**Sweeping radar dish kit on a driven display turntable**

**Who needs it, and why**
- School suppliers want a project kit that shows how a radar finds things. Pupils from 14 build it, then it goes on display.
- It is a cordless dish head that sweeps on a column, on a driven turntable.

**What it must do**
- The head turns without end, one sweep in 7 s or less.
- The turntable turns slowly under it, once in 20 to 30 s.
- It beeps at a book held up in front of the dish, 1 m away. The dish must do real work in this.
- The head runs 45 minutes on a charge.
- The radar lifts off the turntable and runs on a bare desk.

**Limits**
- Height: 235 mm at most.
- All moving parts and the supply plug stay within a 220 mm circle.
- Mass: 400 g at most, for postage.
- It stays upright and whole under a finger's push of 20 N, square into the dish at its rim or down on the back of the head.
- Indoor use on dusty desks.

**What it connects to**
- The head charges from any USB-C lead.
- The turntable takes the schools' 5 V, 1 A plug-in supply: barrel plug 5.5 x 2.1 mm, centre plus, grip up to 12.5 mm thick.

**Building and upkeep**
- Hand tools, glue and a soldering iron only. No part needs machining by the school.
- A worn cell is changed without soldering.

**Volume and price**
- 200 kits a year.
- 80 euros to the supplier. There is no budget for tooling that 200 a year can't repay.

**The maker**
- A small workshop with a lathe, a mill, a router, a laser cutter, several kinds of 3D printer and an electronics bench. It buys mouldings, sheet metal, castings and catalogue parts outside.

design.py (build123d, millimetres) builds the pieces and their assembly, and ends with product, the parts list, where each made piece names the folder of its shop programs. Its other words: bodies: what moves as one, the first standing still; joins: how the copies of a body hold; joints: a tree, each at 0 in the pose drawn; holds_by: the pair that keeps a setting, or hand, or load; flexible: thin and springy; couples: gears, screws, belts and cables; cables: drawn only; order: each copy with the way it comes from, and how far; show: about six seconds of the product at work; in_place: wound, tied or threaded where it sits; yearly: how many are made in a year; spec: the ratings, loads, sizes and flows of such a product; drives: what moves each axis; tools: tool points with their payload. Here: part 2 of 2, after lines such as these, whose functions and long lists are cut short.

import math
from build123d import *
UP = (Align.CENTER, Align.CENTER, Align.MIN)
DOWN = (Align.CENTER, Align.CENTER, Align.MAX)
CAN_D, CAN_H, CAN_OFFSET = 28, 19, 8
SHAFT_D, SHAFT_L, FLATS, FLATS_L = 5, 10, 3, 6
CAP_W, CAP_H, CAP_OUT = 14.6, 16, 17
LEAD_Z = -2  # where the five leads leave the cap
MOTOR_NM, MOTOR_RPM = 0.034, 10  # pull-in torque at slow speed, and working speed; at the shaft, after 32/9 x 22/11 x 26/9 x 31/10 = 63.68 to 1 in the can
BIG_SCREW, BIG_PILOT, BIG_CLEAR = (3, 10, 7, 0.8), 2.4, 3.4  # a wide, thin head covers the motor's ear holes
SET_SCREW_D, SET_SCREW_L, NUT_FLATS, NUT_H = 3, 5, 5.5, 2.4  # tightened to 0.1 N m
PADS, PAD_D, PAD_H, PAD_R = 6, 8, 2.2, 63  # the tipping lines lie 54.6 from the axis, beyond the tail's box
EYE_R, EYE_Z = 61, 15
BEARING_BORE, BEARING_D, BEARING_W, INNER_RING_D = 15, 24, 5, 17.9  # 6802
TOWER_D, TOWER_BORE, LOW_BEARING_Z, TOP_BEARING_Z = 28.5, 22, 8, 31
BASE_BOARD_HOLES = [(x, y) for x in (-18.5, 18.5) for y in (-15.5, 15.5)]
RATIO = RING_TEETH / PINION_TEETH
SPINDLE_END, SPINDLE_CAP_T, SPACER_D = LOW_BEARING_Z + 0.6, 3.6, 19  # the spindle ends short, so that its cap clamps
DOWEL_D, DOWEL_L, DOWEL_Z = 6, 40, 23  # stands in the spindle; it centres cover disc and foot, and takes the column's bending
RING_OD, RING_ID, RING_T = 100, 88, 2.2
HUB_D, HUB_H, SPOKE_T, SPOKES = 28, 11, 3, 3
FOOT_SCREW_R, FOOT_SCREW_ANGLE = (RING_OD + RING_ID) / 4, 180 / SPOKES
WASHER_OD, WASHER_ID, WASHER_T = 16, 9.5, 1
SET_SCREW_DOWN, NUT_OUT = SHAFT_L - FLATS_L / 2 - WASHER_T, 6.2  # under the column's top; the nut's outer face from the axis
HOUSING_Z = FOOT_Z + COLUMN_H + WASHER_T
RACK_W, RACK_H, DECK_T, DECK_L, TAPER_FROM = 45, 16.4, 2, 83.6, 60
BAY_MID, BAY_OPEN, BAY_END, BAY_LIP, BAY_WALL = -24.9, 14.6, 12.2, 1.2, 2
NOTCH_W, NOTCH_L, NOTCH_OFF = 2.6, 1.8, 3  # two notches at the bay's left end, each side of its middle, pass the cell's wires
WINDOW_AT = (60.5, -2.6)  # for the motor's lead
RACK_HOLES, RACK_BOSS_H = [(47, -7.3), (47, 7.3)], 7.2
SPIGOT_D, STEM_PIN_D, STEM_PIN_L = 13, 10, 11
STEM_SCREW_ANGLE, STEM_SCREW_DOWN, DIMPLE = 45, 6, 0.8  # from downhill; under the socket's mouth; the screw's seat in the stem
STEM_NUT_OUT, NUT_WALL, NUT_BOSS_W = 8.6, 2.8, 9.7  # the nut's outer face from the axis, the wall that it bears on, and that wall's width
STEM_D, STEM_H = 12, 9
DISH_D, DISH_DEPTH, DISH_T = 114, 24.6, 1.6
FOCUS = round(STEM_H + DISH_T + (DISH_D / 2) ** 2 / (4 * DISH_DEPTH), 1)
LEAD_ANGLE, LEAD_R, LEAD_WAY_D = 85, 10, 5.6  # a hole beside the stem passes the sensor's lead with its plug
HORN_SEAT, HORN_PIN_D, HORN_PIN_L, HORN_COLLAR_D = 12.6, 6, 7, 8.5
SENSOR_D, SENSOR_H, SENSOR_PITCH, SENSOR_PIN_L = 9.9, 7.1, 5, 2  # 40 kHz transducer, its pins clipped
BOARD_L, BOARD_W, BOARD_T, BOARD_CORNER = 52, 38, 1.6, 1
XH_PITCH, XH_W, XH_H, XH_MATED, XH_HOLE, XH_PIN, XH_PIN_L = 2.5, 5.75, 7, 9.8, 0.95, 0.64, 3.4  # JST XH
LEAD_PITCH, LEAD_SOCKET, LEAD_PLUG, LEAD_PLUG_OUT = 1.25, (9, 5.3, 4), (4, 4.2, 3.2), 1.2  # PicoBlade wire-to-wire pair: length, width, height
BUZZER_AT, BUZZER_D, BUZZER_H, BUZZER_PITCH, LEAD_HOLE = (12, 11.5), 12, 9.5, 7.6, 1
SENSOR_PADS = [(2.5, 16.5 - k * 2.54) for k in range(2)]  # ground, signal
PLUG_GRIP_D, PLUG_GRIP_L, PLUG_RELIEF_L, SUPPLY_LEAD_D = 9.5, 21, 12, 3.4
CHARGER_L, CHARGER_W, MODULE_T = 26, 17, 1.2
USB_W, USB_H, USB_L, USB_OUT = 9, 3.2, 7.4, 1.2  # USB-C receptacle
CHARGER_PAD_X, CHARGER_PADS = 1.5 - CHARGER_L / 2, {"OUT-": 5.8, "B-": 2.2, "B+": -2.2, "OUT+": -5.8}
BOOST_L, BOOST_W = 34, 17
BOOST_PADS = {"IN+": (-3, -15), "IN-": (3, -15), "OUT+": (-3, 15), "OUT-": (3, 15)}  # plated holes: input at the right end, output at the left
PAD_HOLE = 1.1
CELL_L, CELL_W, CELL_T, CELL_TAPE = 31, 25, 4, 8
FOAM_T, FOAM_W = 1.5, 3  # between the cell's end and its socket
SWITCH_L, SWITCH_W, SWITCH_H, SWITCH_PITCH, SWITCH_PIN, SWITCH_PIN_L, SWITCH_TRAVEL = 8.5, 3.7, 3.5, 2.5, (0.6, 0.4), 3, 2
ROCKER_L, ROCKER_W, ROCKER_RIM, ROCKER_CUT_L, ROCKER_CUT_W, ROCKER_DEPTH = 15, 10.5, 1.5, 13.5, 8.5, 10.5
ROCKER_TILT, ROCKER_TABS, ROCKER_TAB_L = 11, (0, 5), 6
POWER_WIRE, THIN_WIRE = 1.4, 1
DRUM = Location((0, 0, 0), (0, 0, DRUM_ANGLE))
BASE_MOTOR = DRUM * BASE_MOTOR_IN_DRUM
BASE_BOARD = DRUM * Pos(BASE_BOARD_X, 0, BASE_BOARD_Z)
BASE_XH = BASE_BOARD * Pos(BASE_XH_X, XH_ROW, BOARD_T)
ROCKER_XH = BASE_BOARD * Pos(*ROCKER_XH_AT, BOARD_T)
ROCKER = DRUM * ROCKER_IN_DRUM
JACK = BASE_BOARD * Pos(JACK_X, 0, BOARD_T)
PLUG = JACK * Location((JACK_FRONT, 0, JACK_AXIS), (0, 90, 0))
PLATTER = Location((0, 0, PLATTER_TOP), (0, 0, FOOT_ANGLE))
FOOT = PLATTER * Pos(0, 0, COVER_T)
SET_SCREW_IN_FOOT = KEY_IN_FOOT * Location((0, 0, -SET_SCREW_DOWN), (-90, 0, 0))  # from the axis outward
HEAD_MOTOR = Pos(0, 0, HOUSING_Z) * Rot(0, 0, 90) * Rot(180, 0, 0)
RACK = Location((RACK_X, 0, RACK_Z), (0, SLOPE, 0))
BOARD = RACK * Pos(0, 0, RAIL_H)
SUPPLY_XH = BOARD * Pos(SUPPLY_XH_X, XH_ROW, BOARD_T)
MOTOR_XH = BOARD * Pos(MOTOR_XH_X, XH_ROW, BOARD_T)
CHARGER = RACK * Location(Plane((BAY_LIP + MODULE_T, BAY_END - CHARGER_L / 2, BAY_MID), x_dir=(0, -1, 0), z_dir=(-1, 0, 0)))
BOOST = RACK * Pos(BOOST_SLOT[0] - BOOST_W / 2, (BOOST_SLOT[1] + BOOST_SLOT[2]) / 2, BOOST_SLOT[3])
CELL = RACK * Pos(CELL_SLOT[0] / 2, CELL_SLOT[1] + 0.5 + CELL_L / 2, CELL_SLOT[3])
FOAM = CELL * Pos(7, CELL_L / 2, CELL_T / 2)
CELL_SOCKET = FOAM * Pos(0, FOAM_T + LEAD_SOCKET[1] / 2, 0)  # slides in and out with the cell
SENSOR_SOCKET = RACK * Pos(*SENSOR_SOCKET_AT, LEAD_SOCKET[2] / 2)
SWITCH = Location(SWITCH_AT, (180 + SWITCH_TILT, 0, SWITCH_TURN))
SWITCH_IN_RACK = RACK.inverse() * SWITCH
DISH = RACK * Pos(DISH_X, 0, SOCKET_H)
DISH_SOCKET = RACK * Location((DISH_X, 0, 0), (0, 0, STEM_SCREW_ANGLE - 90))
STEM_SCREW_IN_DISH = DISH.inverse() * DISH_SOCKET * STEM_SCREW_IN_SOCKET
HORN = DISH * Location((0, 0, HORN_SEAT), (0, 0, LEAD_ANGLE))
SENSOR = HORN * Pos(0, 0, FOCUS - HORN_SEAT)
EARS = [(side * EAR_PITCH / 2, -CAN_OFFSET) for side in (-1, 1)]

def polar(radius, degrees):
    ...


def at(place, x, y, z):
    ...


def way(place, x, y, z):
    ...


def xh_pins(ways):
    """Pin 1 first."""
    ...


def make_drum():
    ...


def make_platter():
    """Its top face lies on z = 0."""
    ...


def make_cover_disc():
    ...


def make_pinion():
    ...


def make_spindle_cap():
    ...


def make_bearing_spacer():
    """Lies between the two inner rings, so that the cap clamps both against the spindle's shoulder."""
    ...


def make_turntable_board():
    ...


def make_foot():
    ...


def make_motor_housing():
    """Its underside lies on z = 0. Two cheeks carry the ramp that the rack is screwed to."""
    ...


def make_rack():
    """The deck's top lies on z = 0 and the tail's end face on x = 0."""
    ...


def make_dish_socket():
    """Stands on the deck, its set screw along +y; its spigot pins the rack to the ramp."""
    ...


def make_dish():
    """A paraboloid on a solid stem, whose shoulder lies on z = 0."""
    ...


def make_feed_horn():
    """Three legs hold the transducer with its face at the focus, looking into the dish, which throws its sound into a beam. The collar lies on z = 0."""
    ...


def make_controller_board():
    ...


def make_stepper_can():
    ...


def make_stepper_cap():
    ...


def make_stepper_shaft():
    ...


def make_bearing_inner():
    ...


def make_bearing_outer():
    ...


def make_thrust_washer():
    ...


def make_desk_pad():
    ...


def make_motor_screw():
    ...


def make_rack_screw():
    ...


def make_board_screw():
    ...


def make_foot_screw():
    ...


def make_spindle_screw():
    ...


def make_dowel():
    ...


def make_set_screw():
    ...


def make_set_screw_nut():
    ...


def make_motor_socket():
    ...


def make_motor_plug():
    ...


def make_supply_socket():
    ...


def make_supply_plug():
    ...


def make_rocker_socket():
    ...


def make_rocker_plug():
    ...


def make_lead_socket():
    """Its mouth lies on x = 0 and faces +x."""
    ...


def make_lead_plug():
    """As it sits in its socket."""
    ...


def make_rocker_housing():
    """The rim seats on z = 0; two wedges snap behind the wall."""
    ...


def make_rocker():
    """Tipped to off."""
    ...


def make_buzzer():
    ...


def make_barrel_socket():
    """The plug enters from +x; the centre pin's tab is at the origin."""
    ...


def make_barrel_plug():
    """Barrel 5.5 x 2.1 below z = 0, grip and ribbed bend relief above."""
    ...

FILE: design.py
def make_charger_board():
    """TP4056 module; its socket points to +x."""
    with BuildPart() as board:
        Box(CHARGER_L, CHARGER_W, MODULE_T, align=UP)
        with Locations(*[(CHARGER_PAD_X, y) for y in CHARGER_PADS.values()]):
            Hole(PAD_HOLE / 2)
    return board.part


def make_charger_socket():
    with BuildPart() as socket:
        mouth = Plane((CHARGER_L / 2 + USB_OUT, 0, MODULE_T + USB_H / 2), x_dir=(0, 1, 0), z_dir=(1, 0, 0))
        with BuildSketch(mouth):
            RectangleRounded(USB_W, USB_H, 1.3)
        extrude(amount=-USB_L)
        with BuildSketch(mouth):
            RectangleRounded(USB_W - 0.6, USB_H - 0.6, 1)
            Rectangle(6.6, 0.7, mode=Mode.SUBTRACT)  # tongue
        extrude(amount=1.2 - USB_L, mode=Mode.SUBTRACT)
        with Locations((CHARGER_L / 2 + USB_OUT - 4.8, 0, MODULE_T + USB_H)), GridLocations(1, 4, 1, 2):  # two dimples stop the plug
            Hole(0.6, 0.15)
    return socket.part


def make_charger_chips():
    with BuildPart() as chips:  # charger, cell guard, its switch
        for x, y, long, wide, high in ((1, -0.3, 4.9, 3.9, 1.5), (-6.2, 2.6, 3, 4.4, 1.1), (-6.2, -4.6, 2.9, 1.6, 1.1)):
            with Locations((x, y, MODULE_T)):
                Box(long, wide, high, align=UP)
    return chips.part


def make_charger_terminals():
    with BuildPart() as metal:  # solder pads, the charger's legs, and the small parts along both edges
        with Locations(*[(CHARGER_PAD_X, y, MODULE_T) for y in CHARGER_PADS.values()]):
            Box(2.4, 2.2, 0.2, align=UP)
            Hole(PAD_HOLE / 2)
        with Locations((1, -0.3, MODULE_T)), GridLocations(1.27, 5.1, 4, 2):
            Box(0.45, 1.2, 0.6, align=UP)
        with Locations((2.5, 0, MODULE_T)), GridLocations(2.8, 11.6, 5, 2):
            Box(1.6, 0.9, 0.5, align=UP)
    return metal.part


def make_converter_board():
    with BuildPart() as board:
        Box(BOOST_W, BOOST_L, MODULE_T, align=UP)
        with Locations(*BOOST_PADS.values()):
            Hole(PAD_HOLE / 2)
    return board.part


def make_converter_parts():
    with BuildPart() as parts:  # coil, chip, diode and two capacitors
        with Locations((-4, -9, MODULE_T)):
            Cylinder(2.9, 3.6, align=UP)
        for x, y, long, wide, high in ((-3, -1, 1.6, 2.9, 1.2), (-5, 6, 2.6, 4.3, 2.2), (3, 8, 1.6, 3.2, 1.6), (3, -6, 1.6, 3.2, 1.6)):
            with Locations((x, y, MODULE_T)):
                Box(long, wide, high, align=UP)
    return parts.part


def make_cell_pouch():
    with BuildPart() as pouch:
        with Locations((0, -CELL_TAPE / 2, 0)):
            Box(CELL_W, CELL_L - CELL_TAPE, CELL_T, align=UP)
        fillet(pouch.edges().filter_by(Axis.Y), 1.2)
    return pouch.part


def make_cell_guard():
    with BuildPart() as guard:  # protection board under tape
        with Locations((0, (CELL_L - CELL_TAPE) / 2, 0.2)):
            Box(CELL_W - 0.4, CELL_TAPE, CELL_T - 0.4, align=UP)
        fillet(guard.edges().filter_by(Axis.Y), 1)
    return guard.part


def make_foam_tape():
    with BuildPart() as tape:
        Box(LEAD_SOCKET[0], FOAM_T, FOAM_W, align=(Align.MAX, Align.MIN, Align.CENTER))
    return tape.part


def make_switch_body():
    with BuildPart() as body:
        Box(SWITCH_L - 0.4, SWITCH_W - 0.4, SWITCH_H, align=UP)
        with Locations((0, 0, SWITCH_H)):
            Box(SWITCH_L, SWITCH_W, SWITCH_H - 0.8, align=DOWN)
            Box(2.2 + SWITCH_TRAVEL, 1.7, 1, align=DOWN, mode=Mode.SUBTRACT)
        with GridLocations(SWITCH_PITCH, 1, 3, 1):
            Box(*SWITCH_PIN, SWITCH_PIN_L, align=DOWN)
    return body.part


def make_switch_lever():
    with BuildPart() as lever:
        with Locations((-SWITCH_TRAVEL / 2, 0, SWITCH_H - 0.95)):
            Box(2, 1.5, 5.95, align=UP)
    return lever.part


def switch_wire(pin_x, run, pad, heading):
    """In the rack's frame: soldered over one pin of the switch, which hangs on it, then along the run, to lie flat on a pad."""
    tip, pad = SWITCH_IN_RACK * Pos(pin_x, 0, -SWITCH_PIN_L), RACK.inverse() * pad
    with BuildPart() as lead:
        with BuildLine() as path:
            Spline(tip.position, *run, at(pad, 0, 0, POWER_WIRE / 2 + 0.15), tangents=(way(tip, 0, 0, -1), heading), tangent_scalars=(1, 1))
        with BuildSketch(Plane(tip)):
            Circle(POWER_WIRE / 2)
        sweep(path=path.line)
        with Locations(tip * Pos(0, 0, -0.3)):  # the soldered ends
            Cylinder(POWER_WIRE / 2 + 0.15, 1.8, align=UP)
        with Locations(pad):
            Cylinder(1, POWER_WIRE + 0.3, align=UP)
        with Locations(tip):
            Box(*SWITCH_PIN, SWITCH_PIN_L, align=UP, mode=Mode.SUBTRACT)
    return lead.part


def make_switch_feed_wire():
    """From the switch's common pin through the bay's window to the back of the charger's OUT+."""
    pad = CHARGER * Location((CHARGER_PAD_X, CHARGER_PADS["OUT+"], 0), (180, 0, 0))
    return switch_wire(0, [(10.4, 20.4, -20), (9.4, 17.8, -21.2), (8.4, 15, -22.9), (7, 12.5, -25.2), (4.8, 11.1, -28.2)], pad, (-0.5, 0, -1))


def make_switch_return_wire():
    """From the pin that closes with the lever at +x, through the window and the high hole, and up the right-hand way to the converter's IN+."""
    run = [(12.2, 19.2, -18), (11, 16.2, -19.6), (11.4, 8, -20.7), (11.7, -4, -20.9), (11.5, -13.5, -20.8), (10.4, -18, -19.8), (9.2, -19.7, -16), (8.5, -19, -12.7)]
    return switch_wire(SWITCH_PITCH, run, BOOST * Pos(*BOOST_PADS["IN+"], MODULE_T), (-1, 1, 0))


def make_ultrasonic_transducer():
    """Its face lies on z = 0 and looks to -z."""
    with BuildPart() as transducer:
        Cylinder(SENSOR_D / 2, SENSOR_H, align=UP)
        Cylinder(SENSOR_D / 2 - 1, 0.6, align=UP, mode=Mode.SUBTRACT)  # grille
        with Locations((0, 0, SENSOR_H)), GridLocations(1, SENSOR_PITCH, 1, 2):
            Cylinder(0.32, SENSOR_PIN_L, align=UP)
    return transducer.part


if __name__ == "__main__":
    can, cap, shaft = make_stepper_can(), make_stepper_cap(), make_stepper_shaft()
    inner, outer, pad = make_bearing_inner(), make_bearing_outer(), make_desk_pad()
    motor_screw, rack_screw, board_screw, foot_screw = make_motor_screw(), make_rack_screw(), make_board_screw(), make_foot_screw()
    motor_socket, motor_plug, set_screw, nut = make_motor_socket(), make_motor_plug(), make_set_screw(), make_set_screw_nut()
    lead_socket, lead_plug = make_lead_socket(), make_lead_plug()
    assembly = Compound(children=[
        DRUM * make_drum(),  # Drum-1
        *[DRUM * Pos(0, 0, PAD_H) * place * pad for place in PolarLocations(PAD_R, PADS)],  # Desk pad
        *[Pos(0, 0, z) * outer for z in (LOW_BEARING_Z, TOP_BEARING_Z)],  # Bearing outer ring
        *[Pos(0, 0, z) * inner for z in (LOW_BEARING_Z, TOP_BEARING_Z)],  # Bearing inner ring
        *[place * can for place in (BASE_MOTOR, HEAD_MOTOR)],  # Stepper can
        *[place * cap for place in (BASE_MOTOR, HEAD_MOTOR)],  # Stepper cap
        *[place * shaft for place in (BASE_MOTOR, HEAD_MOTOR)],  # Stepper shaft
        *[place * Pos(x, y, 0) * motor_screw for place in (BASE_MOTOR, HEAD_MOTOR) for x, y in EARS],  # Motor screw
        BASE_MOTOR * Pos(0, 0, SHAFT_L - FLATS_L) * make_pinion(),  # Pinion-1
        BASE_BOARD * make_turntable_board(),  # Turntable board-1
        *[BASE_BOARD * Pos(x, y, BOARD_T) * board_screw for x, y in BASE_BOARD_HOLES],  # Board screw
        JACK * make_barrel_socket(),  # Barrel socket-1
        PLUG * make_barrel_plug(),  # Barrel plug-1
        *[place * motor_socket for place in (BASE_XH, MOTOR_XH)],  # Motor socket
        *[place * motor_plug for place in (BASE_XH, MOTOR_XH)],  # Motor plug
        ROCKER * make_rocker_housing(),  # Rocker housing-1
        ROCKER * make_rocker(),  # Rocker-1
        ROCKER_XH * make_rocker_socket(),  # Rocker socket-1
        ROCKER_XH * make_rocker_plug(),  # Rocker plug-1
        PLATTER * make_platter(),  # Platter-1
        Pos(0, 0, DOWEL_Z) * make_dowel(),  # Dowel-1
        Pos(0, 0, LOW_BEARING_Z + BEARING_W) * make_bearing_spacer(),  # Bearing spacer-1
        Pos(0, 0, LOW_BEARING_Z) * make_spindle_cap(),  # Spindle cap-1
        Location((0, 0, LOW_BEARING_Z - SPINDLE_CAP_T), (180, 0, 0)) * make_spindle_screw(),  # Spindle screw-1
        PLATTER * make_cover_disc(),  # Cover disc-1
        FOOT * make_foot(),  # Foot-1
        *[FOOT * Pos(0, 0, RING_T) * place * foot_screw for place in PolarLocations(FOOT_SCREW_R, SPOKES, FOOT_SCREW_ANGLE)],  # Foot screw
        FOOT * SET_SCREW_IN_FOOT * Location((0, 0, NUT_OUT - NUT_H), (0, 0, 90)) * nut,  # Set screw nut-1
        FOOT * SET_SCREW_IN_FOOT * Pos(0, 0, FLATS / 2 + SET_SCREW_L) * set_screw,  # Set screw-1
        Pos(0, 0, HOUSING_Z - WASHER_T) * make_thrust_washer(),  # Thrust washer-1
        Pos(0, 0, HOUSING_Z) * make_motor_housing(),  # Motor housing-1
        RACK * make_rack(),  # Rack-1
        BOARD * make_controller_board(),  # Controller board-1
        *[BOARD * Pos(x, y, BOARD_T) * rack_screw for x, y in RACK_HOLES],  # Rack screw
        BOARD * Pos(*BUZZER_AT, BOARD_T) * make_buzzer(),  # Buzzer-1
        SUPPLY_XH * make_supply_socket(),  # Supply socket-1
        SUPPLY_XH * make_supply_plug(),  # Supply plug-1
        CHARGER * make_charger_board(),  # Charger board-1
        CHARGER * make_charger_socket(),  # Charger socket-1
        CHARGER * make_charger_chips(),  # Charger chips-1
        CHARGER * make_charger_terminals(),  # Charger terminals-1
        BOOST * make_converter_board(),  # Converter board-1
        BOOST * make_converter_parts(),  # Converter parts-1
        CELL * make_cell_pouch(),  # Cell pouch-1
        CELL * make_cell_guard(),  # Cell guard-1
        FOAM * make_foam_tape(),  # Foam tape-1
        *[place * lead_socket for place in (CELL_SOCKET, SENSOR_SOCKET)],  # Lead socket
        *[place * lead_plug for place in (CELL_SOCKET, SENSOR_SOCKET)],  # Lead plug
        SWITCH * make_switch_body(),  # Switch body-1
        SWITCH * make_switch_lever(),  # Switch lever-1
        RACK * make_switch_feed_wire(),  # Switch feed wire-1
        RACK * make_switch_return_wire(),  # Switch return wire-1
        DISH_SOCKET * make_dish_socket(),  # Dish socket-1
        DISH * make_dish(),  # Dish-1
        DISH * STEM_SCREW_IN_DISH * Location((0, 0, STEM_NUT_OUT - NUT_H), (0, 0, 90)) * nut,  # Set screw nut-2
        DISH * STEM_SCREW_IN_DISH * Pos(0, 0, STEM_PIN_D / 2 - DIMPLE + SET_SCREW_L) * set_screw,  # Set screw-2
        HORN * make_feed_horn(),  # Feed horn-1
        SENSOR * make_ultrasonic_transducer(),  # Ultrasonic transducer-1
    ])


# ---------------------------------------------------------------- wiring
def xyz(vector):
    return [round(v, 3) for v in vector]


def wire(body, d, colour, points, start=None, end=None):
    """A smooth run through the points; start and end are the directions at its terminals."""
    points = [Vector(p) for p in points]
    legs = [(b - a).normalized() for a, b in zip(points, points[1:])]
    ways = [Vector(start or legs[0]), *[a + b for a, b in zip(legs, legs[1:])], Vector(end or legs[-1])]
    return {"d": d, "finish": f"{colour} plastic", "through": [[body, xyz(p), xyz(w.normalized())] for p, w in zip(points, ways)]}


def on_rack(*points):
    return [at(RACK, *p) for p in points]


def motor_lead(body, motor, plug, run):
    """The five wires from a motor's cap to its plug. run: points of the middle wire, each with the step to the next wire."""
    colours = ("#3038a0", "#e890b0", "#f0cc30", "#f07828", "#d83030")  # blue, pink, yellow, orange; red is the common plus
    return [wire(body, THIN_WIRE, colour,
                 [at(motor, (k - 2) * THIN_WIRE, 0.5 - CAN_OFFSET - CAP_OUT, LEAD_Z), *[Vector(p) + Vector(step) * (k - 2) for p, step in run], at(plug, x, 0.3, XH_MATED - 0.5)],
                 way(motor, 0, -1, 0), way(plug, 0, 0, -1)) for k, (colour, x) in enumerate(zip(colours, xh_pins(5)))]


RED, BLACK, GREY, GREEN = "#e03848", "#18181c", "#3c3c42", "#48a838"
AXIS, DOWNHILL = way(RACK, 0, 0, 1), way(RACK, 1, 0, 0)
SLEEVE = [(-33, -7, 124.8), (-27.5, -7, 122.6)]
HEAD_RUN = [((-29.5, 0, 103), (-0.3, 0.9, -0.3)), ((-33.5, 0, 113), (-0.7, 0.7, 0)), ((-33.5, 1, 123), (-0.7, 0.7, 0)), ((-30, 3, 133), (-0.6, 0.7, 0.3)),
            ((-25, 4, 142), (-0.5, 0.7, 0.5)), ((-18, 3, 146.3), (0, 0.8, 0.5)), ((-11, 2, 145.4), (0, 1, 0.1)), ((-7.2, 0, 141), (0, 1, 0)),
            ((-11.6, -2, 137.2), (0, 1, -0.1)), ((-22, -1.5, 140.3), (0, 0.8, -0.5)), ((-31, -1.5, 139), (0.3, 0.8, -0.4)), ((-36.5, -3, 133.5), (0.5, 0.8, 0)),
            ((-36.3, -5.5, 128), (0.4, 0.5, 0.2)), (SLEEVE[0], (0.1, 0.3, 0.2)), (SLEEVE[1], (0.1, 0.3, 0.2)), ((-19, -4.5, 121.2), (0, 0.8, 0.4)),
            ((-10, -3, 123), (0, 1, 0)), (at(RACK, *WINDOW_AT, -6), (0, 1, 0)), (at(RACK, 61.3, -4, 2), way(RACK, -0.3, 0.9, 0)),
            (at(RACK, 61, -8, 12), way(RACK, -0.9, 0.4, 0)), (at(RACK, 53, -11, 18.5), way(RACK, -0.6, 0.6, 0.4)), (at(RACK, 46, -13, 17), way(RACK, -1.8, 0.2, 0.4))]
BASE_RUN = [(at(DRUM, *polar(r, angle), z), step) for r, angle, z, step in (
    (60.5, 124, 25, (0, 0, -1)), *[(EYE_R, angle, z, (0, 0, -1)) for angle, z in ((145, 20), (180, EYE_Z), (210, 13), (240, 13), (270, 13), (300, EYE_Z))],
    (57, 318, 21, way(DRUM, -0.5, 0, -0.8)), (49, 331, 26.5, way(DRUM, -1.8, 0, -0.3)))]
CONVERTER_PAD = {name: at(BOOST, x, y, MODULE_T + POWER_WIRE / 2) for name, (x, y) in BOOST_PADS.items()}
SUPPLY_PINS = [at(SUPPLY_XH, x, 0.3, XH_MATED - 0.5) for x in xh_pins(3)]  # 5 V, ground, cell sense


def charger_pad(name, z):
    return at(CHARGER, CHARGER_PAD_X, CHARGER_PADS[name], z)


def lead_end(place, side, x):
    """Where one of its two wires leaves a PicoBlade pair."""
    return at(place, x, side * LEAD_PITCH / 2, 0)


def hairpin(x, y, z, across, beyond):
    """Half a turn in the rack's frame, from x to x + across, that reaches on past y toward the side given by beyond."""
    radius = across / 2
    return [(x + radius - dx, y + beyond * abs(dy), z) for dx, dy in (polar(radius, angle) for angle in range(0, 181, 30))]


def cell_wires(side, colour, pad, run):
    """The cell's own wire to its plug; then from the socket down the left way, in a spare loop behind the charger, and through a notch to the pad's front."""
    notch = BAY_MID + math.copysign(NOTCH_OFF, CHARGER_PADS[pad])
    return [wire("head", THIN_WIRE, colour, [at(CELL, 11 + side * LEAD_PITCH / 2, CELL_L / 2, CELL_T / 2), lead_end(CELL_SOCKET, side, LEAD_PLUG_OUT)], (0, 1, 0), -DOWNHILL),
            wire("head", THIN_WIRE, colour, [lead_end(CELL_SOCKET, side, -LEAD_SOCKET[0]), *on_rack(*run, (1.4, BAY_END + 1.1, notch)), charger_pad(pad, MODULE_T + 0.9)], -DOWNHILL, (0, -1, 0))]


def sensor_wires(k, arch):
    """From pad k of the controller over the deck to the socket; then from the plug up through the dish and along a leg of the horn to the transducer."""
    side = 1 - 2 * k
    y, top = side * LEAD_PITCH / 2, FOCUS - HORN_SEAT + SENSOR_H + SENSOR_PIN_L
    up_the_horn = [at(HORN, r, y, z) for r, z in ((LEAD_R, -2), (7.5, 15), (8, top - 6), (7.8, top))]
    return [wire("head", THIN_WIRE, GREEN, [at(BOARD, *SENSOR_PADS[k], BOARD_T), *on_rack(*arch, (46, 14 + y, 10.5), (52.5, 14 + y, 4)), lead_end(SENSOR_SOCKET, side, -LEAD_SOCKET[0])], AXIS, DOWNHILL),
            wire("head", THIN_WIRE, GREEN, [lead_end(SENSOR_SOCKET, side, LEAD_PLUG_OUT), *on_rack((72 - y / 2, 13.5 + y, 5), (74 - y, 12.5, 12), (75 - y, 11.5, 21)), *up_the_horn,
                                            at(HORN, 3.8, 2.5 * y, top + 3.4), at(SENSOR, 0, side * SENSOR_PITCH / 2, SENSOR_H + SENSOR_PIN_L)], DOWNHILL, -AXIS)]


# Rails:
#   CELL  3.7 V from the pouch cell: its plug, charger B+/B-, charger OUT+, slide switch (the head's stop), converter IN
#         0.29 A sweeping; 0.36 A at most, with the buzzer, at the 3.4 V stop; 0.45 A at the guard's 2.75 V; switch 0.5 A, cell 0.6 A
#         cell sense: converter IN+, controller J1.3, PA5; at 3.4 V the controller drops the coils, beeps and sleeps
#   HEAD  5 V, 0.21 A at most from the converter (1 A) to controller J1
#         azimuth stepper 0.17 A behind the driver's drop: ULN2003 channels 1 to 4 (0.5 A each), J2, its own five-wire lead
#         buzzer 30 mA: ULN2003 channel 5; chips and lamp 10 mA
#         transducer: J3, two green wires and their plug; PB2 pings it, and its echo comes through two amplifier stages to PA7
#   BASE  5 V, 0.16 A from a plug-in supply (1 A): barrel plug, turntable board J1, J3, rocker switch (the platter's stop), 0.5 A fuse, diode
#         platter stepper 0.15 A: ULN2003 channels 1 to 4, J2, its own five-wire lead
# No wire crosses either joint. The cell is charged with both switches off. Both boards take their firmware through test pads.
# The head times its echoes, so it may turn while it listens: an echo from 1 m is back in 6 ms, in which both axes together turn 0.4 degrees of a beam of 8.
cables = [
    *motor_lead("head", HEAD_MOTOR, MOTOR_XH, HEAD_RUN),
    wire("head", 3.2, BLACK, SLEEVE),
    # cell to charger; the spare loops let the cell's plug come out of its slot
    *cell_wires(-1, RED, "B+", [(7.6, 17.2, -4.8), (5.9, 19.1, -7.2), (5.7, 19.6, -15), (5.2, 18.8, -19.8), (5.4, 15.6, -22.4), (6.6, 11.5, -22.7), (9.4, 5, -23.8),
                                *hairpin(9.8, 1, -24.2, -6.6, -1), (3.3, 8, -24.6), (3.6, 12.4, -26.2)]),
    *cell_wires(1, BLACK, "B-", [(8.6, 18.3, -4.9), (7, 19.8, -7.2), (6.9, 19.7, -15), (6.9, 18.6, -18.6), (7, 15.6, -20.4), (7.6, 11.5, -20.9), (9.4, 5, -21.6),
                                 *hairpin(9.8, 1, -21.8, -6.6, -1), (4.2, 8, -21.8), (3.9, 12.2, -21.9)]),
    # charger to converter, minus; its spare loop lets the converter be soldered outside its slot. Plus goes by the switch's two wires
    wire("head", THIN_WIRE, BLACK, [charger_pad("OUT-", -THIN_WIRE / 2), *on_rack(*hairpin(3.4, -5, -18.6, 6.2, -1), *hairpin(9.6, 6, -18.3, 6.4, 1), (15, -3, -18.6), (12.6, -10, -19), (12.1, -14, -19.2),
                                                                                 (11.7, -17.5, -18.2), (11.5, -19.6, -15.2), (11.6, -18.8, -12.5)), CONVERTER_PAD["IN-"]], (0, -1, 0), (0, 1, 0)),
    # converter to controller: back over the module from its left end, and up the right-hand way
    wire("head", POWER_WIRE, RED, [CONVERTER_PAD["OUT+"], *on_rack((8.8, 8, -10.8), (9.2, -3, -10.3), (9.2, -16.2, -10.3), (9.3, -19.9, -6.8), (9.3, -20.3, 1), (6.8, -20.2, 8), (6.4, -19, 15), (9, -18, 21), (14.3, -16.8, 24.5),
                                                                   (22.3, -15.4, 22.8), (28.8, -14.8, 18)), SUPPLY_PINS[0]], (0, -1, 0), -AXIS),
    wire("head", POWER_WIRE, BLACK, [CONVERTER_PAD["OUT-"], *on_rack((10.9, 9.5, -10.1), (10.8, -3, -10), (10.8, -10, -10.1), (10.8, -16.2, -10.1), (10.8, -19.9, -6.8), (10.8, -19.9, 1), (8.6, -19.8, 8.5), (8.7, -18.5, 15.4), (11.6, -16.5, 21), (17.7, -14.5, 25),
                                                                     (24.7, -13, 24), (29.6, -12.8, 18.5)), SUPPLY_PINS[1]], (0, -1, 0), -AXIS),
    wire("head", THIN_WIRE, GREY, [CONVERTER_PAD["IN+"] + AXIS, *on_rack((7.8, -17.6, -9.8), (8, -19, -5), (8.1, -19.6, 2), (8, -18.2, 5.6), (8.6, -17.8, 9), (9, -17.1, 15.4), (12, -15.1, 20.8), (17.9, -13.1, 24.6), (24.4, -11.6, 23.4), (27.4, -12.2, 18)),
                                   SUPPLY_PINS[2]], None, -AXIS),  # cell sense
    # controller to transducer
    *sensor_wires(0, [(1.5, 16.3, 8), (2.2, 16, 12.6), (6.2, 16, 15.2), (14.3, 16, 17), (35, 15.5, 16.5)]),
    *sensor_wires(1, [(3, 14, 8), (4.4, 14, 12.4), (9.3, 14, 14.6), (17.2, 14, 16), (35, 14, 15.4)]),
    # turntable
    *motor_lead("base", BASE_MOTOR, BASE_XH, BASE_RUN),
    *[wire("base", POWER_WIRE, RED, [at(ROCKER, tab, 0, -ROCKER_DEPTH - ROCKER_TAB_L), *[at(DRUM, *p) for p in run], at(ROCKER_XH, x, 0.3, XH_MATED - 0.5)], way(ROCKER, 0, 0, -1), (0, 0, -1))
      for tab, x, run in zip(ROCKER_TABS[::-1], xh_pins(2), ([(38, 22, 26), (45, 15, 27.5)], [(36, 22, 20), (42, 14, 24.5)]))],
    wire("base", SUPPLY_LEAD_D, BLACK, [at(PLUG, 0, 0, PLUG_GRIP_L + PLUG_RELIEF_L), at(DRUM, 109, 5, 15.9), at(DRUM, 117, 17, 15), at(DRUM, 128, 43, 9), at(DRUM, 141, 70, SUPPLY_LEAD_D / 2)], way(PLUG, 0, 0, 1)),
]


def printed(folder, finish, material="PETG"):
    return {"folder": folder, "material": material, "finish": finish}


def bought(name, material, finish, grams):
    return {"bought": name, "material": material, "finish": finish, "grams": grams}


def copies(piece, *numbers):
    return [f"{piece}-{n}" for n in numbers]


def one_each(*pieces):
    return [f"{piece}-1" for piece in pieces]


def stepper(n):
    return [f"Stepper {part}-{n}" for part in ("can", "cap", "shaft")]


def put(what, side, travel):
    return {"put": what, "from": xyz(side), "travel": travel}


SILVER = "#b9bdc7 plastic"
STEPPER = "small geared stepper 28BYJ-48, 5 V, 1:64, can 28 mm, shaft 5 mm"
CHARGER_UNIT = "TP4056 lithium charging module with protection, USB-C 5 V, set to 0.2 A"  # by a 6.2k programming resistor
CONVERTER_UNIT = "step-up converter module 3.7 V to 5 V 1 A, 34 x 17"
CELL_UNIT = "lithium polymer pouch cell 402530, 3.7 V, 300 mAh, 2C discharge 0.6 A, with protection board (2.75 V) and leads"
SWITCH_UNIT = "slide switch SPDT, 8.5 x 3.7, 2 mm travel, lever 5, 50 V 0.5 A"
ROCKER_UNIT = "rectangular rocker switch 15 x 10.5, cut-out 13.5 x 8.5, 1-pole, 3 A"
ABOVE, BELOW = (0, 0, 1), (0, 0, -1)
DESK_PADS = copies("Desk pad", *range(1, PADS + 1))
CHARGER_PARTS = one_each("Charger board", "Charger socket", "Charger chips", "Charger terminals")

product = {
    "name": "Desktop radar dish kit on its turntable",
    "yearly": 200,
    "pieces": {
        "Drum": printed("drum", "#24262d plastic"),
        "Platter": printed("platter", "#e6c832 plastic"),
        "Pinion": printed("pinion", "white plastic"),
        "Spindle cap": printed("spindle_cap", "white plastic"),
        "Bearing spacer": printed("bearing_spacer", "white plastic"),
        "Cover disc": {"folder": "cover_disc", "material": "PET", "finish": "#2f74d8 plastic"},
        "Foot": printed("foot", SILVER),
        "Motor housing": printed("motor_housing", SILVER),
        "Rack": printed("rack", SILVER),
        "Dish socket": printed("dish_socket", "#b4b3ba plastic"),
        "Dish": printed("dish", "white plastic", "PLA"),
        "Feed horn": printed("feed_horn", "white plastic", "PLA"),
        "Controller board": {"folder": "controller_board", "material": "FR4", "finish": "#2f8050 plastic"},
        "Turntable board": {"folder": "turntable_board", "material": "FR4", "finish": "#2f8050 plastic"},
        "Stepper can": bought(STEPPER, "zinc steel", "zinc steel", 34),
        "Stepper cap": bought(STEPPER, "ABS", "#2468d8 plastic", 1),
        "Stepper shaft": bought(STEPPER, "brass", "brass", 2),
        "Bearing outer ring": {"bought": "BEARING 6802"},
        "Bearing inner ring": {"bought": "BEARING 6802"},
        "Thrust washer": bought("PTFE washer 9.5 x 16 x 1", "PTFE", "white plastic", 0.3),
        "Desk pad": {"bought": "FOOT 8x2.2"},
        "Motor screw": bought("wafer-head tapping screw for plastics 3 x 10, head 7 x 0.8", "zinc steel", "zinc steel", 0.7) | {
            "threads": [{"male": True, "d": BIG_SCREW[0], "pitch": -1.1, "from": [0, 0, 0], "to": [0, 0, -BIG_SCREW[1]]}]},
        "Spindle screw": {"bought": "WOOD 3x16"},
        "Rack screw": {"bought": "TAPPING 2.2x9.5"},
        "Board screw": {"bought": "TAPPING 2.2x6.5"},
        "Foot screw": {"bought": "WOOD 2x8"},
        "Dowel": {"bought": "ISO2338 6x40"},
        "Set screw": {"bought": "ISO4026 M3x5"},  # ordered with a locking patch
        "Set screw nut": {"bought": "ISO4032 M3"},
        "Motor socket": bought("JST XH header B5B-XH-A, 5 pins, 3 A", "tinned brass pins in nylon", "white plastic", 0.6),
        "Motor plug": bought("JST XH plug XHP-5, 3 A, on the motor's lead", "nylon", "white plastic", 0.4),
        "Supply socket": bought("JST XH header B3B-XH-A, 3 pins, 3 A", "tinned brass pins in nylon", "white plastic", 0.4),
        "Supply plug": bought("JST XH plug XHP-3, 3 A", "nylon", "white plastic", 0.3),
        "Rocker socket": bought("JST XH header B2B-XH-A, 2 pins, 3 A", "tinned brass pins in nylon", "white plastic", 0.3),
        "Rocker plug": bought("JST XH plug XHP-2, 3 A", "nylon", "white plastic", 0.2),
        "Lead socket": bought("Molex PicoBlade 51047 in-line connector, keyed, 2 shrouded pins, 1 A", "nylon", "white plastic", 0.2),
        "Lead plug": bought("Molex PicoBlade 51021 plug, keyed, 2 pins, 1 A", "nylon", "white plastic", 0.1),
        "Rocker housing": bought(ROCKER_UNIT, "PA66", "black plastic", 1.4),
        "Rocker": bought(ROCKER_UNIT, "PA66", "black plastic", 0.5),
        "Buzzer": bought("active buzzer 12 x 9.5, 5 V 30 mA", "tinned brass pins in PBT", "black plastic", 1.6),
        "Barrel socket": bought("DC-005 board jack for a 5.5 x 2.1 barrel plug, 24 V 2.5 A", "tinned brass tabs in PBT", "black plastic", 1.7),

        "Barrel plug": bought("DC barrel plug 5.5 x 2.1 on the lead of a 5 V 1 A plug-in supply", "PVC", "black plastic", 4),
        "Charger board": bought(CHARGER_UNIT, "FR4", "#1c4f9c plastic", 1),
        "Charger socket": bought(CHARGER_UNIT, "stainless steel", "nickel", 0.5),
        "Charger chips": bought(CHARGER_UNIT, "epoxy", "black plastic", 0.15),
        "Charger terminals": bought(CHARGER_UNIT, "tin", "nickel", 0.1),
        "Converter board": bought(CONVERTER_UNIT, "FR4", "#1c2c58 plastic", 1.4),
        "Converter parts": bought(CONVERTER_UNIT, "ferrite", "dark grey plastic", 0.8),
        "Cell pouch": bought(CELL_UNIT, "foil pouch, lithium polymer", "silver foil", 5.8),
        "Cell guard": bought(CELL_UNIT, "circuit board under polyimide tape", "#e8c040 plastic", 0.8),
        "Foam tape": bought("double-sided foam tape 1.5 thick, 9 x 3", "foam", "black foam", 0.01),
        "Switch body": bought(SWITCH_UNIT, "zinc steel", "blackened steel", 0.25),
        "Switch lever": bought(SWITCH_UNIT, "acetal", "black plastic", 0.05),
        "Switch feed wire": bought("hook-up wire 24 AWG, red, 25 long", "copper wire, PVC", f"{RED} plastic", 0.1) | {"flexible": True},
        "Switch return wire": bought("hook-up wire 24 AWG, red, 60 long", "copper wire, PVC", f"{RED} plastic", 0.2) | {"flexible": True},
        "Ultrasonic transducer": bought("open ultrasonic transducer 40 kHz, sends and receives, 9.9 x 7.1, 2 pins, 20 V", "tinned brass pins in PBT", "black plastic", 0.7),
    },
    "bodies": {
        "base": ["Drum-1"],
        "pinion": ["Pinion-1", "Stepper shaft-1"],
        "platter": [*one_each("Platter", "Dowel", "Bearing spacer", "Spindle cap", "Spindle screw", "Cover disc", "Foot", "Set screw", "Set screw nut", "Thrust washer"), *copies("Foot screw", 1, 2, 3),
                    *copies("Bearing inner ring", 1, 2), "Stepper shaft-2"],
        "head": [*one_each("Motor housing", "Rack", "Controller board", "Buzzer", "Supply socket", "Supply plug", "Converter board", "Converter parts",
                           "Cell pouch", "Cell guard", "Foam tape", "Switch body", "Switch feed wire", "Switch return wire", "Dish socket", "Dish", "Feed horn", "Ultrasonic transducer"), *CHARGER_PARTS,
                 *copies("Lead socket", 1, 2), *copies("Lead plug", 1, 2), "Set screw nut-2", "Set screw-2", "Stepper can-2", "Stepper cap-2", "Motor socket-2", "Motor plug-2", *copies("Motor screw", 3, 4), *copies("Rack screw", 1, 2)],
        "lever": ["Switch lever-1"],
        "rocker": ["Rocker-1"],
    },
    "joins": [
        *[[pad, "Drum-1", "glue"] for pad in DESK_PADS],
        ["Bearing outer ring-2", "Drum-1", "press"],
        ["Rocker housing-1", "Drum-1", "snap"],
        ["Dowel-1", "Platter-1", "glue"],
        *[[part, "Turntable board-1", "solder"] for part in one_each("Barrel socket", "Motor socket", "Rocker socket")],
        *[[part, "Controller board-1", "solder"] for part in ("Motor socket-2", "Supply socket-1", "Buzzer-1")],
        *[[f"{kind} plug-1", f"{kind} socket-1", "press"] for kind in ("Barrel", "Supply", "Rocker")],
        *[[f"{kind} plug-{n}", f"{kind} socket-{n}", "press"] for kind in ("Motor", "Lead") for n in (1, 2)],
        # Each of these goes in dry, and then gets a dab of silicone that peels off again
        *[[part, "Rack-1", "glue"] for part in (*one_each("Cell pouch", "Converter board"), "Lead socket-2")],
        # The charger takes the USB plug's pull, so it is bonded for good: once it is home and has charged a cell, a needle through the bay's mouth
        # lays a bead of toughened two-part epoxy, 1.2 wide and 20 long, behind each long edge, on degreased faces
        ["Charger board-1", "Rack-1", "glue"],
        *[["Foam tape-1", part, "glue"] for part in one_each("Cell guard", "Lead socket")],
        ["Cell guard-1", "Cell pouch-1", "solder"],
        *[["Switch feed wire-1", part, "solder"] for part in one_each("Charger board", "Switch body")],
        *[["Switch return wire-1", part, "solder"] for part in one_each("Switch body", "Converter board")],
        ["Rack-1", "Motor housing-1", "glue"],  # one frame, printed in two pieces
        ["Dish socket-1", "Rack-1", "glue"],
        ["Dish socket-1", "Motor housing-1", "glue"],
        ["Feed horn-1", "Dish-1", "glue"],
        ["Ultrasonic transducer-1", "Feed horn-1", "glue"],
    ],
    "joints": [
        {"name": "platter", "type": "hinge", "on": "base", "moves": "platter", "at": [0, 0, TOP_BEARING_Z], "axis": [0, 0, 1]},
        {"name": "pinion", "type": "hinge", "on": "base", "moves": "pinion", "at": xyz(BASE_MOTOR.position), "axis": [0, 0, 1]},
        {"name": "azimuth", "type": "hinge", "on": "platter", "moves": "head", "at": [0, 0, HOUSING_Z], "axis": [0, 0, 1]},
        {"name": "switch", "type": "slide", "on": "head", "moves": "lever", "at": xyz(at(SWITCH, 0, 0, SWITCH_H)), "axis": xyz(way(SWITCH, 1, 0, 0)), "range": [0, SWITCH_TRAVEL],
         "holds_by": ["Switch lever-1", "Switch body-1"]},
        {"name": "rocker", "type": "hinge", "on": "base", "moves": "rocker", "at": xyz(at(ROCKER, 0, 0, ROCKER_RIM / 2)), "axis": xyz(way(ROCKER, 0, 1, 0)), "range": [0, 2 * ROCKER_TILT],
         "holds_by": ["Rocker-1", "Rocker housing-1"]},
    ],
    "couples": [{"follows": "pinion", "drive": "platter", "ratio": RATIO, "between": ["Pinion-1", "Platter-1"]}],
    "drives": [
        {"joint": "platter", "by": ["Stepper can-1", "Stepper shaft-1"], "rated": round(0.9 * RATIO * MOTOR_NM, 2), "peak": round(0.9 * RATIO * MOTOR_NM, 2), "speed": 6 * MOTOR_RPM / RATIO, "brake": False},
        {"joint": "azimuth", "by": ["Stepper can-2", "Stepper shaft-2"], "rated": MOTOR_NM, "peak": MOTOR_NM, "speed": 6 * MOTOR_RPM, "brake": False},
    ],
    "tools": [{"on": "Ultrasonic transducer-1", "at": xyz(SENSOR.position), "payload_kg": 0}],
    "cables": cables,
    "order": [
        {"put": ["Drum-1"]},
        put(["Bearing outer ring-2", "Bearing inner ring-2"], ABOVE, 10),
        {"group": "driver", "steps": [{"put": ["Turntable board-1"]}, put(one_each("Barrel socket", "Motor socket", "Rocker socket"), ABOVE, 10)]},
        put(["@driver"], ABOVE, 40),
        put(copies("Board screw", 1, 2, 3, 4), ABOVE, 40),
        put(one_each("Rocker housing", "Rocker"), way(ROCKER, 0, 0, 1), 20),
        put(stepper(1), ABOVE, 35),
        put(copies("Motor screw", 1, 2), ABOVE, 25),
        put(one_each("Motor plug", "Rocker plug"), ABOVE, 35),
        put(["Pinion-1"], ABOVE, 12),
        {"group": "table", "steps": [{"put": ["Platter-1"]}, put(["Dowel-1"], ABOVE, 20)]},
        put(["@table"], ABOVE, 35),
        put(["Bearing spacer-1"], BELOW, 32),
        put(["Bearing outer ring-1", "Bearing inner ring-1"], BELOW, 15),  # slides in by hand, up to the spacer
        put(["Spindle cap-1"], BELOW, 12),
        put(["Spindle screw-1"], BELOW, 22),
        put(DESK_PADS, BELOW, 6),
        put(["Barrel plug-1"], way(PLUG, 0, 0, 1), 30),  # the turntable is complete, and is run by itself
        put(["Cover disc-1"], ABOVE, 25),
        put(["Foot-1"], ABOVE, 25),
        put(copies("Foot screw", 1, 2, 3), ABOVE, 15),
        put(["Set screw nut-1"], ABOVE, 12),
        put(["Thrust washer-1"], ABOVE, 10),
        {"group": "controller", "steps": [{"put": ["Controller board-1"]}, put(["Motor socket-2", "Supply socket-1", "Buzzer-1"], AXIS, 10)]},
        {"group": "antenna", "steps": [{"put": ["Dish-1"]}, put(["Feed horn-1"], AXIS, 35), put(["Ultrasonic transducer-1"], AXIS, 10)]},
        {"group": "cell plug", "steps": [{"put": ["Lead socket-1"]}, put(["Lead plug-1"], DOWNHILL, 5)]},
        {"group": "battery", "steps": [{"put": one_each("Cell pouch", "Cell guard")}, put(["Foam tape-1"], (0, 1, 0), 10), put(["@cell plug"], (0, 1, 0), 10)]},
        {"group": "head", "steps": [
            {"put": ["Motor housing-1"]},
            put(stepper(2), BELOW, 25),
            put(copies("Motor screw", 3, 4), BELOW, 15),
            put(["Rack-1"], AXIS, 20),
            put(["Dish socket-1"], AXIS, 12),
            put(["Set screw nut-2"], AXIS, 12),
            # No iron goes into the rack. The wires are threaded first, with their far ends free; each module is soldered to them outside its mouth,
            # and they are drawn back as it slides in. The switch is soldered where it hangs, the plugs are clipped on, and the cell is plugged in last.
            {"put": one_each("Switch feed wire", "Switch return wire"), "in_place": "threaded"},
            put(CHARGER_PARTS, (0, -1, 0), 38),
            put(one_each("Converter board", "Converter parts"), -DOWNHILL, 25),
            put(one_each("Switch body", "Switch lever"), way(SWITCH, 0, 0, 1), 10),
            put(["@controller"], AXIS, 15),
            put(copies("Rack screw", 1, 2), AXIS, 20),
            put(["Motor plug-2", "Supply plug-1", "Lead socket-2"], AXIS, 12),
            put(["@antenna"], AXIS, 20),
            put(["Set screw-2"], way(DISH * STEM_SCREW_IN_DISH, 0, 0, 1), 10),
            put(["Lead plug-2"], DOWNHILL, 5),
            put(["@battery"], -DOWNHILL, 32)]},
        put(["@head"], ABOVE, 20),
        put(["Set screw-1"], way(FOOT * SET_SCREW_IN_FOOT, 0, 0, 1), 12),
    ],
    "show": [
        {"move": {"switch": SWITCH_TRAVEL, "rocker": 2 * ROCKER_TILT}, "seconds": 0.3},
        {"move": {"azimuth": -120, "platter": -30}, "seconds": 2, "steady": True},
        {"move": {"platter": -36}, "seconds": 0.4, "steady": True},
        {"move": {"azimuth": -270, "platter": -73}, "seconds": 2.5, "steady": True},
        {"move": {"platter": -79}, "seconds": 0.4, "steady": True},
        {"move": {"azimuth": -360, "platter": -101}, "seconds": 1.5, "steady": True},
    ],
    # The mass is an estimate: 265 g for kit, platter and empty drum, and 80 g for the turntable's drive, plug and cover disc.
    # The watts are the most that the head takes from its cell, of which 1 Wh lies above the stop; the loads are a finger's push on the dish's rim and on the tail.
    "spec": {"grams": 345, "size": [None, None, 205], "volts": 5, "watts": 1.3, "run_hours": 0.75,
             "loads": [{"on": "Dish-1", "newtons": 20, "way": xyz(-AXIS), "at": xyz(at(DISH, DISH_D / 2 - 1, 0, STEM_H + DISH_DEPTH + DISH_T))},
                       {"on": "Rack-1", "newtons": 20, "way": BELOW, "at": xyz(at(RACK, 0, 0, -RACK_H))}]},
}
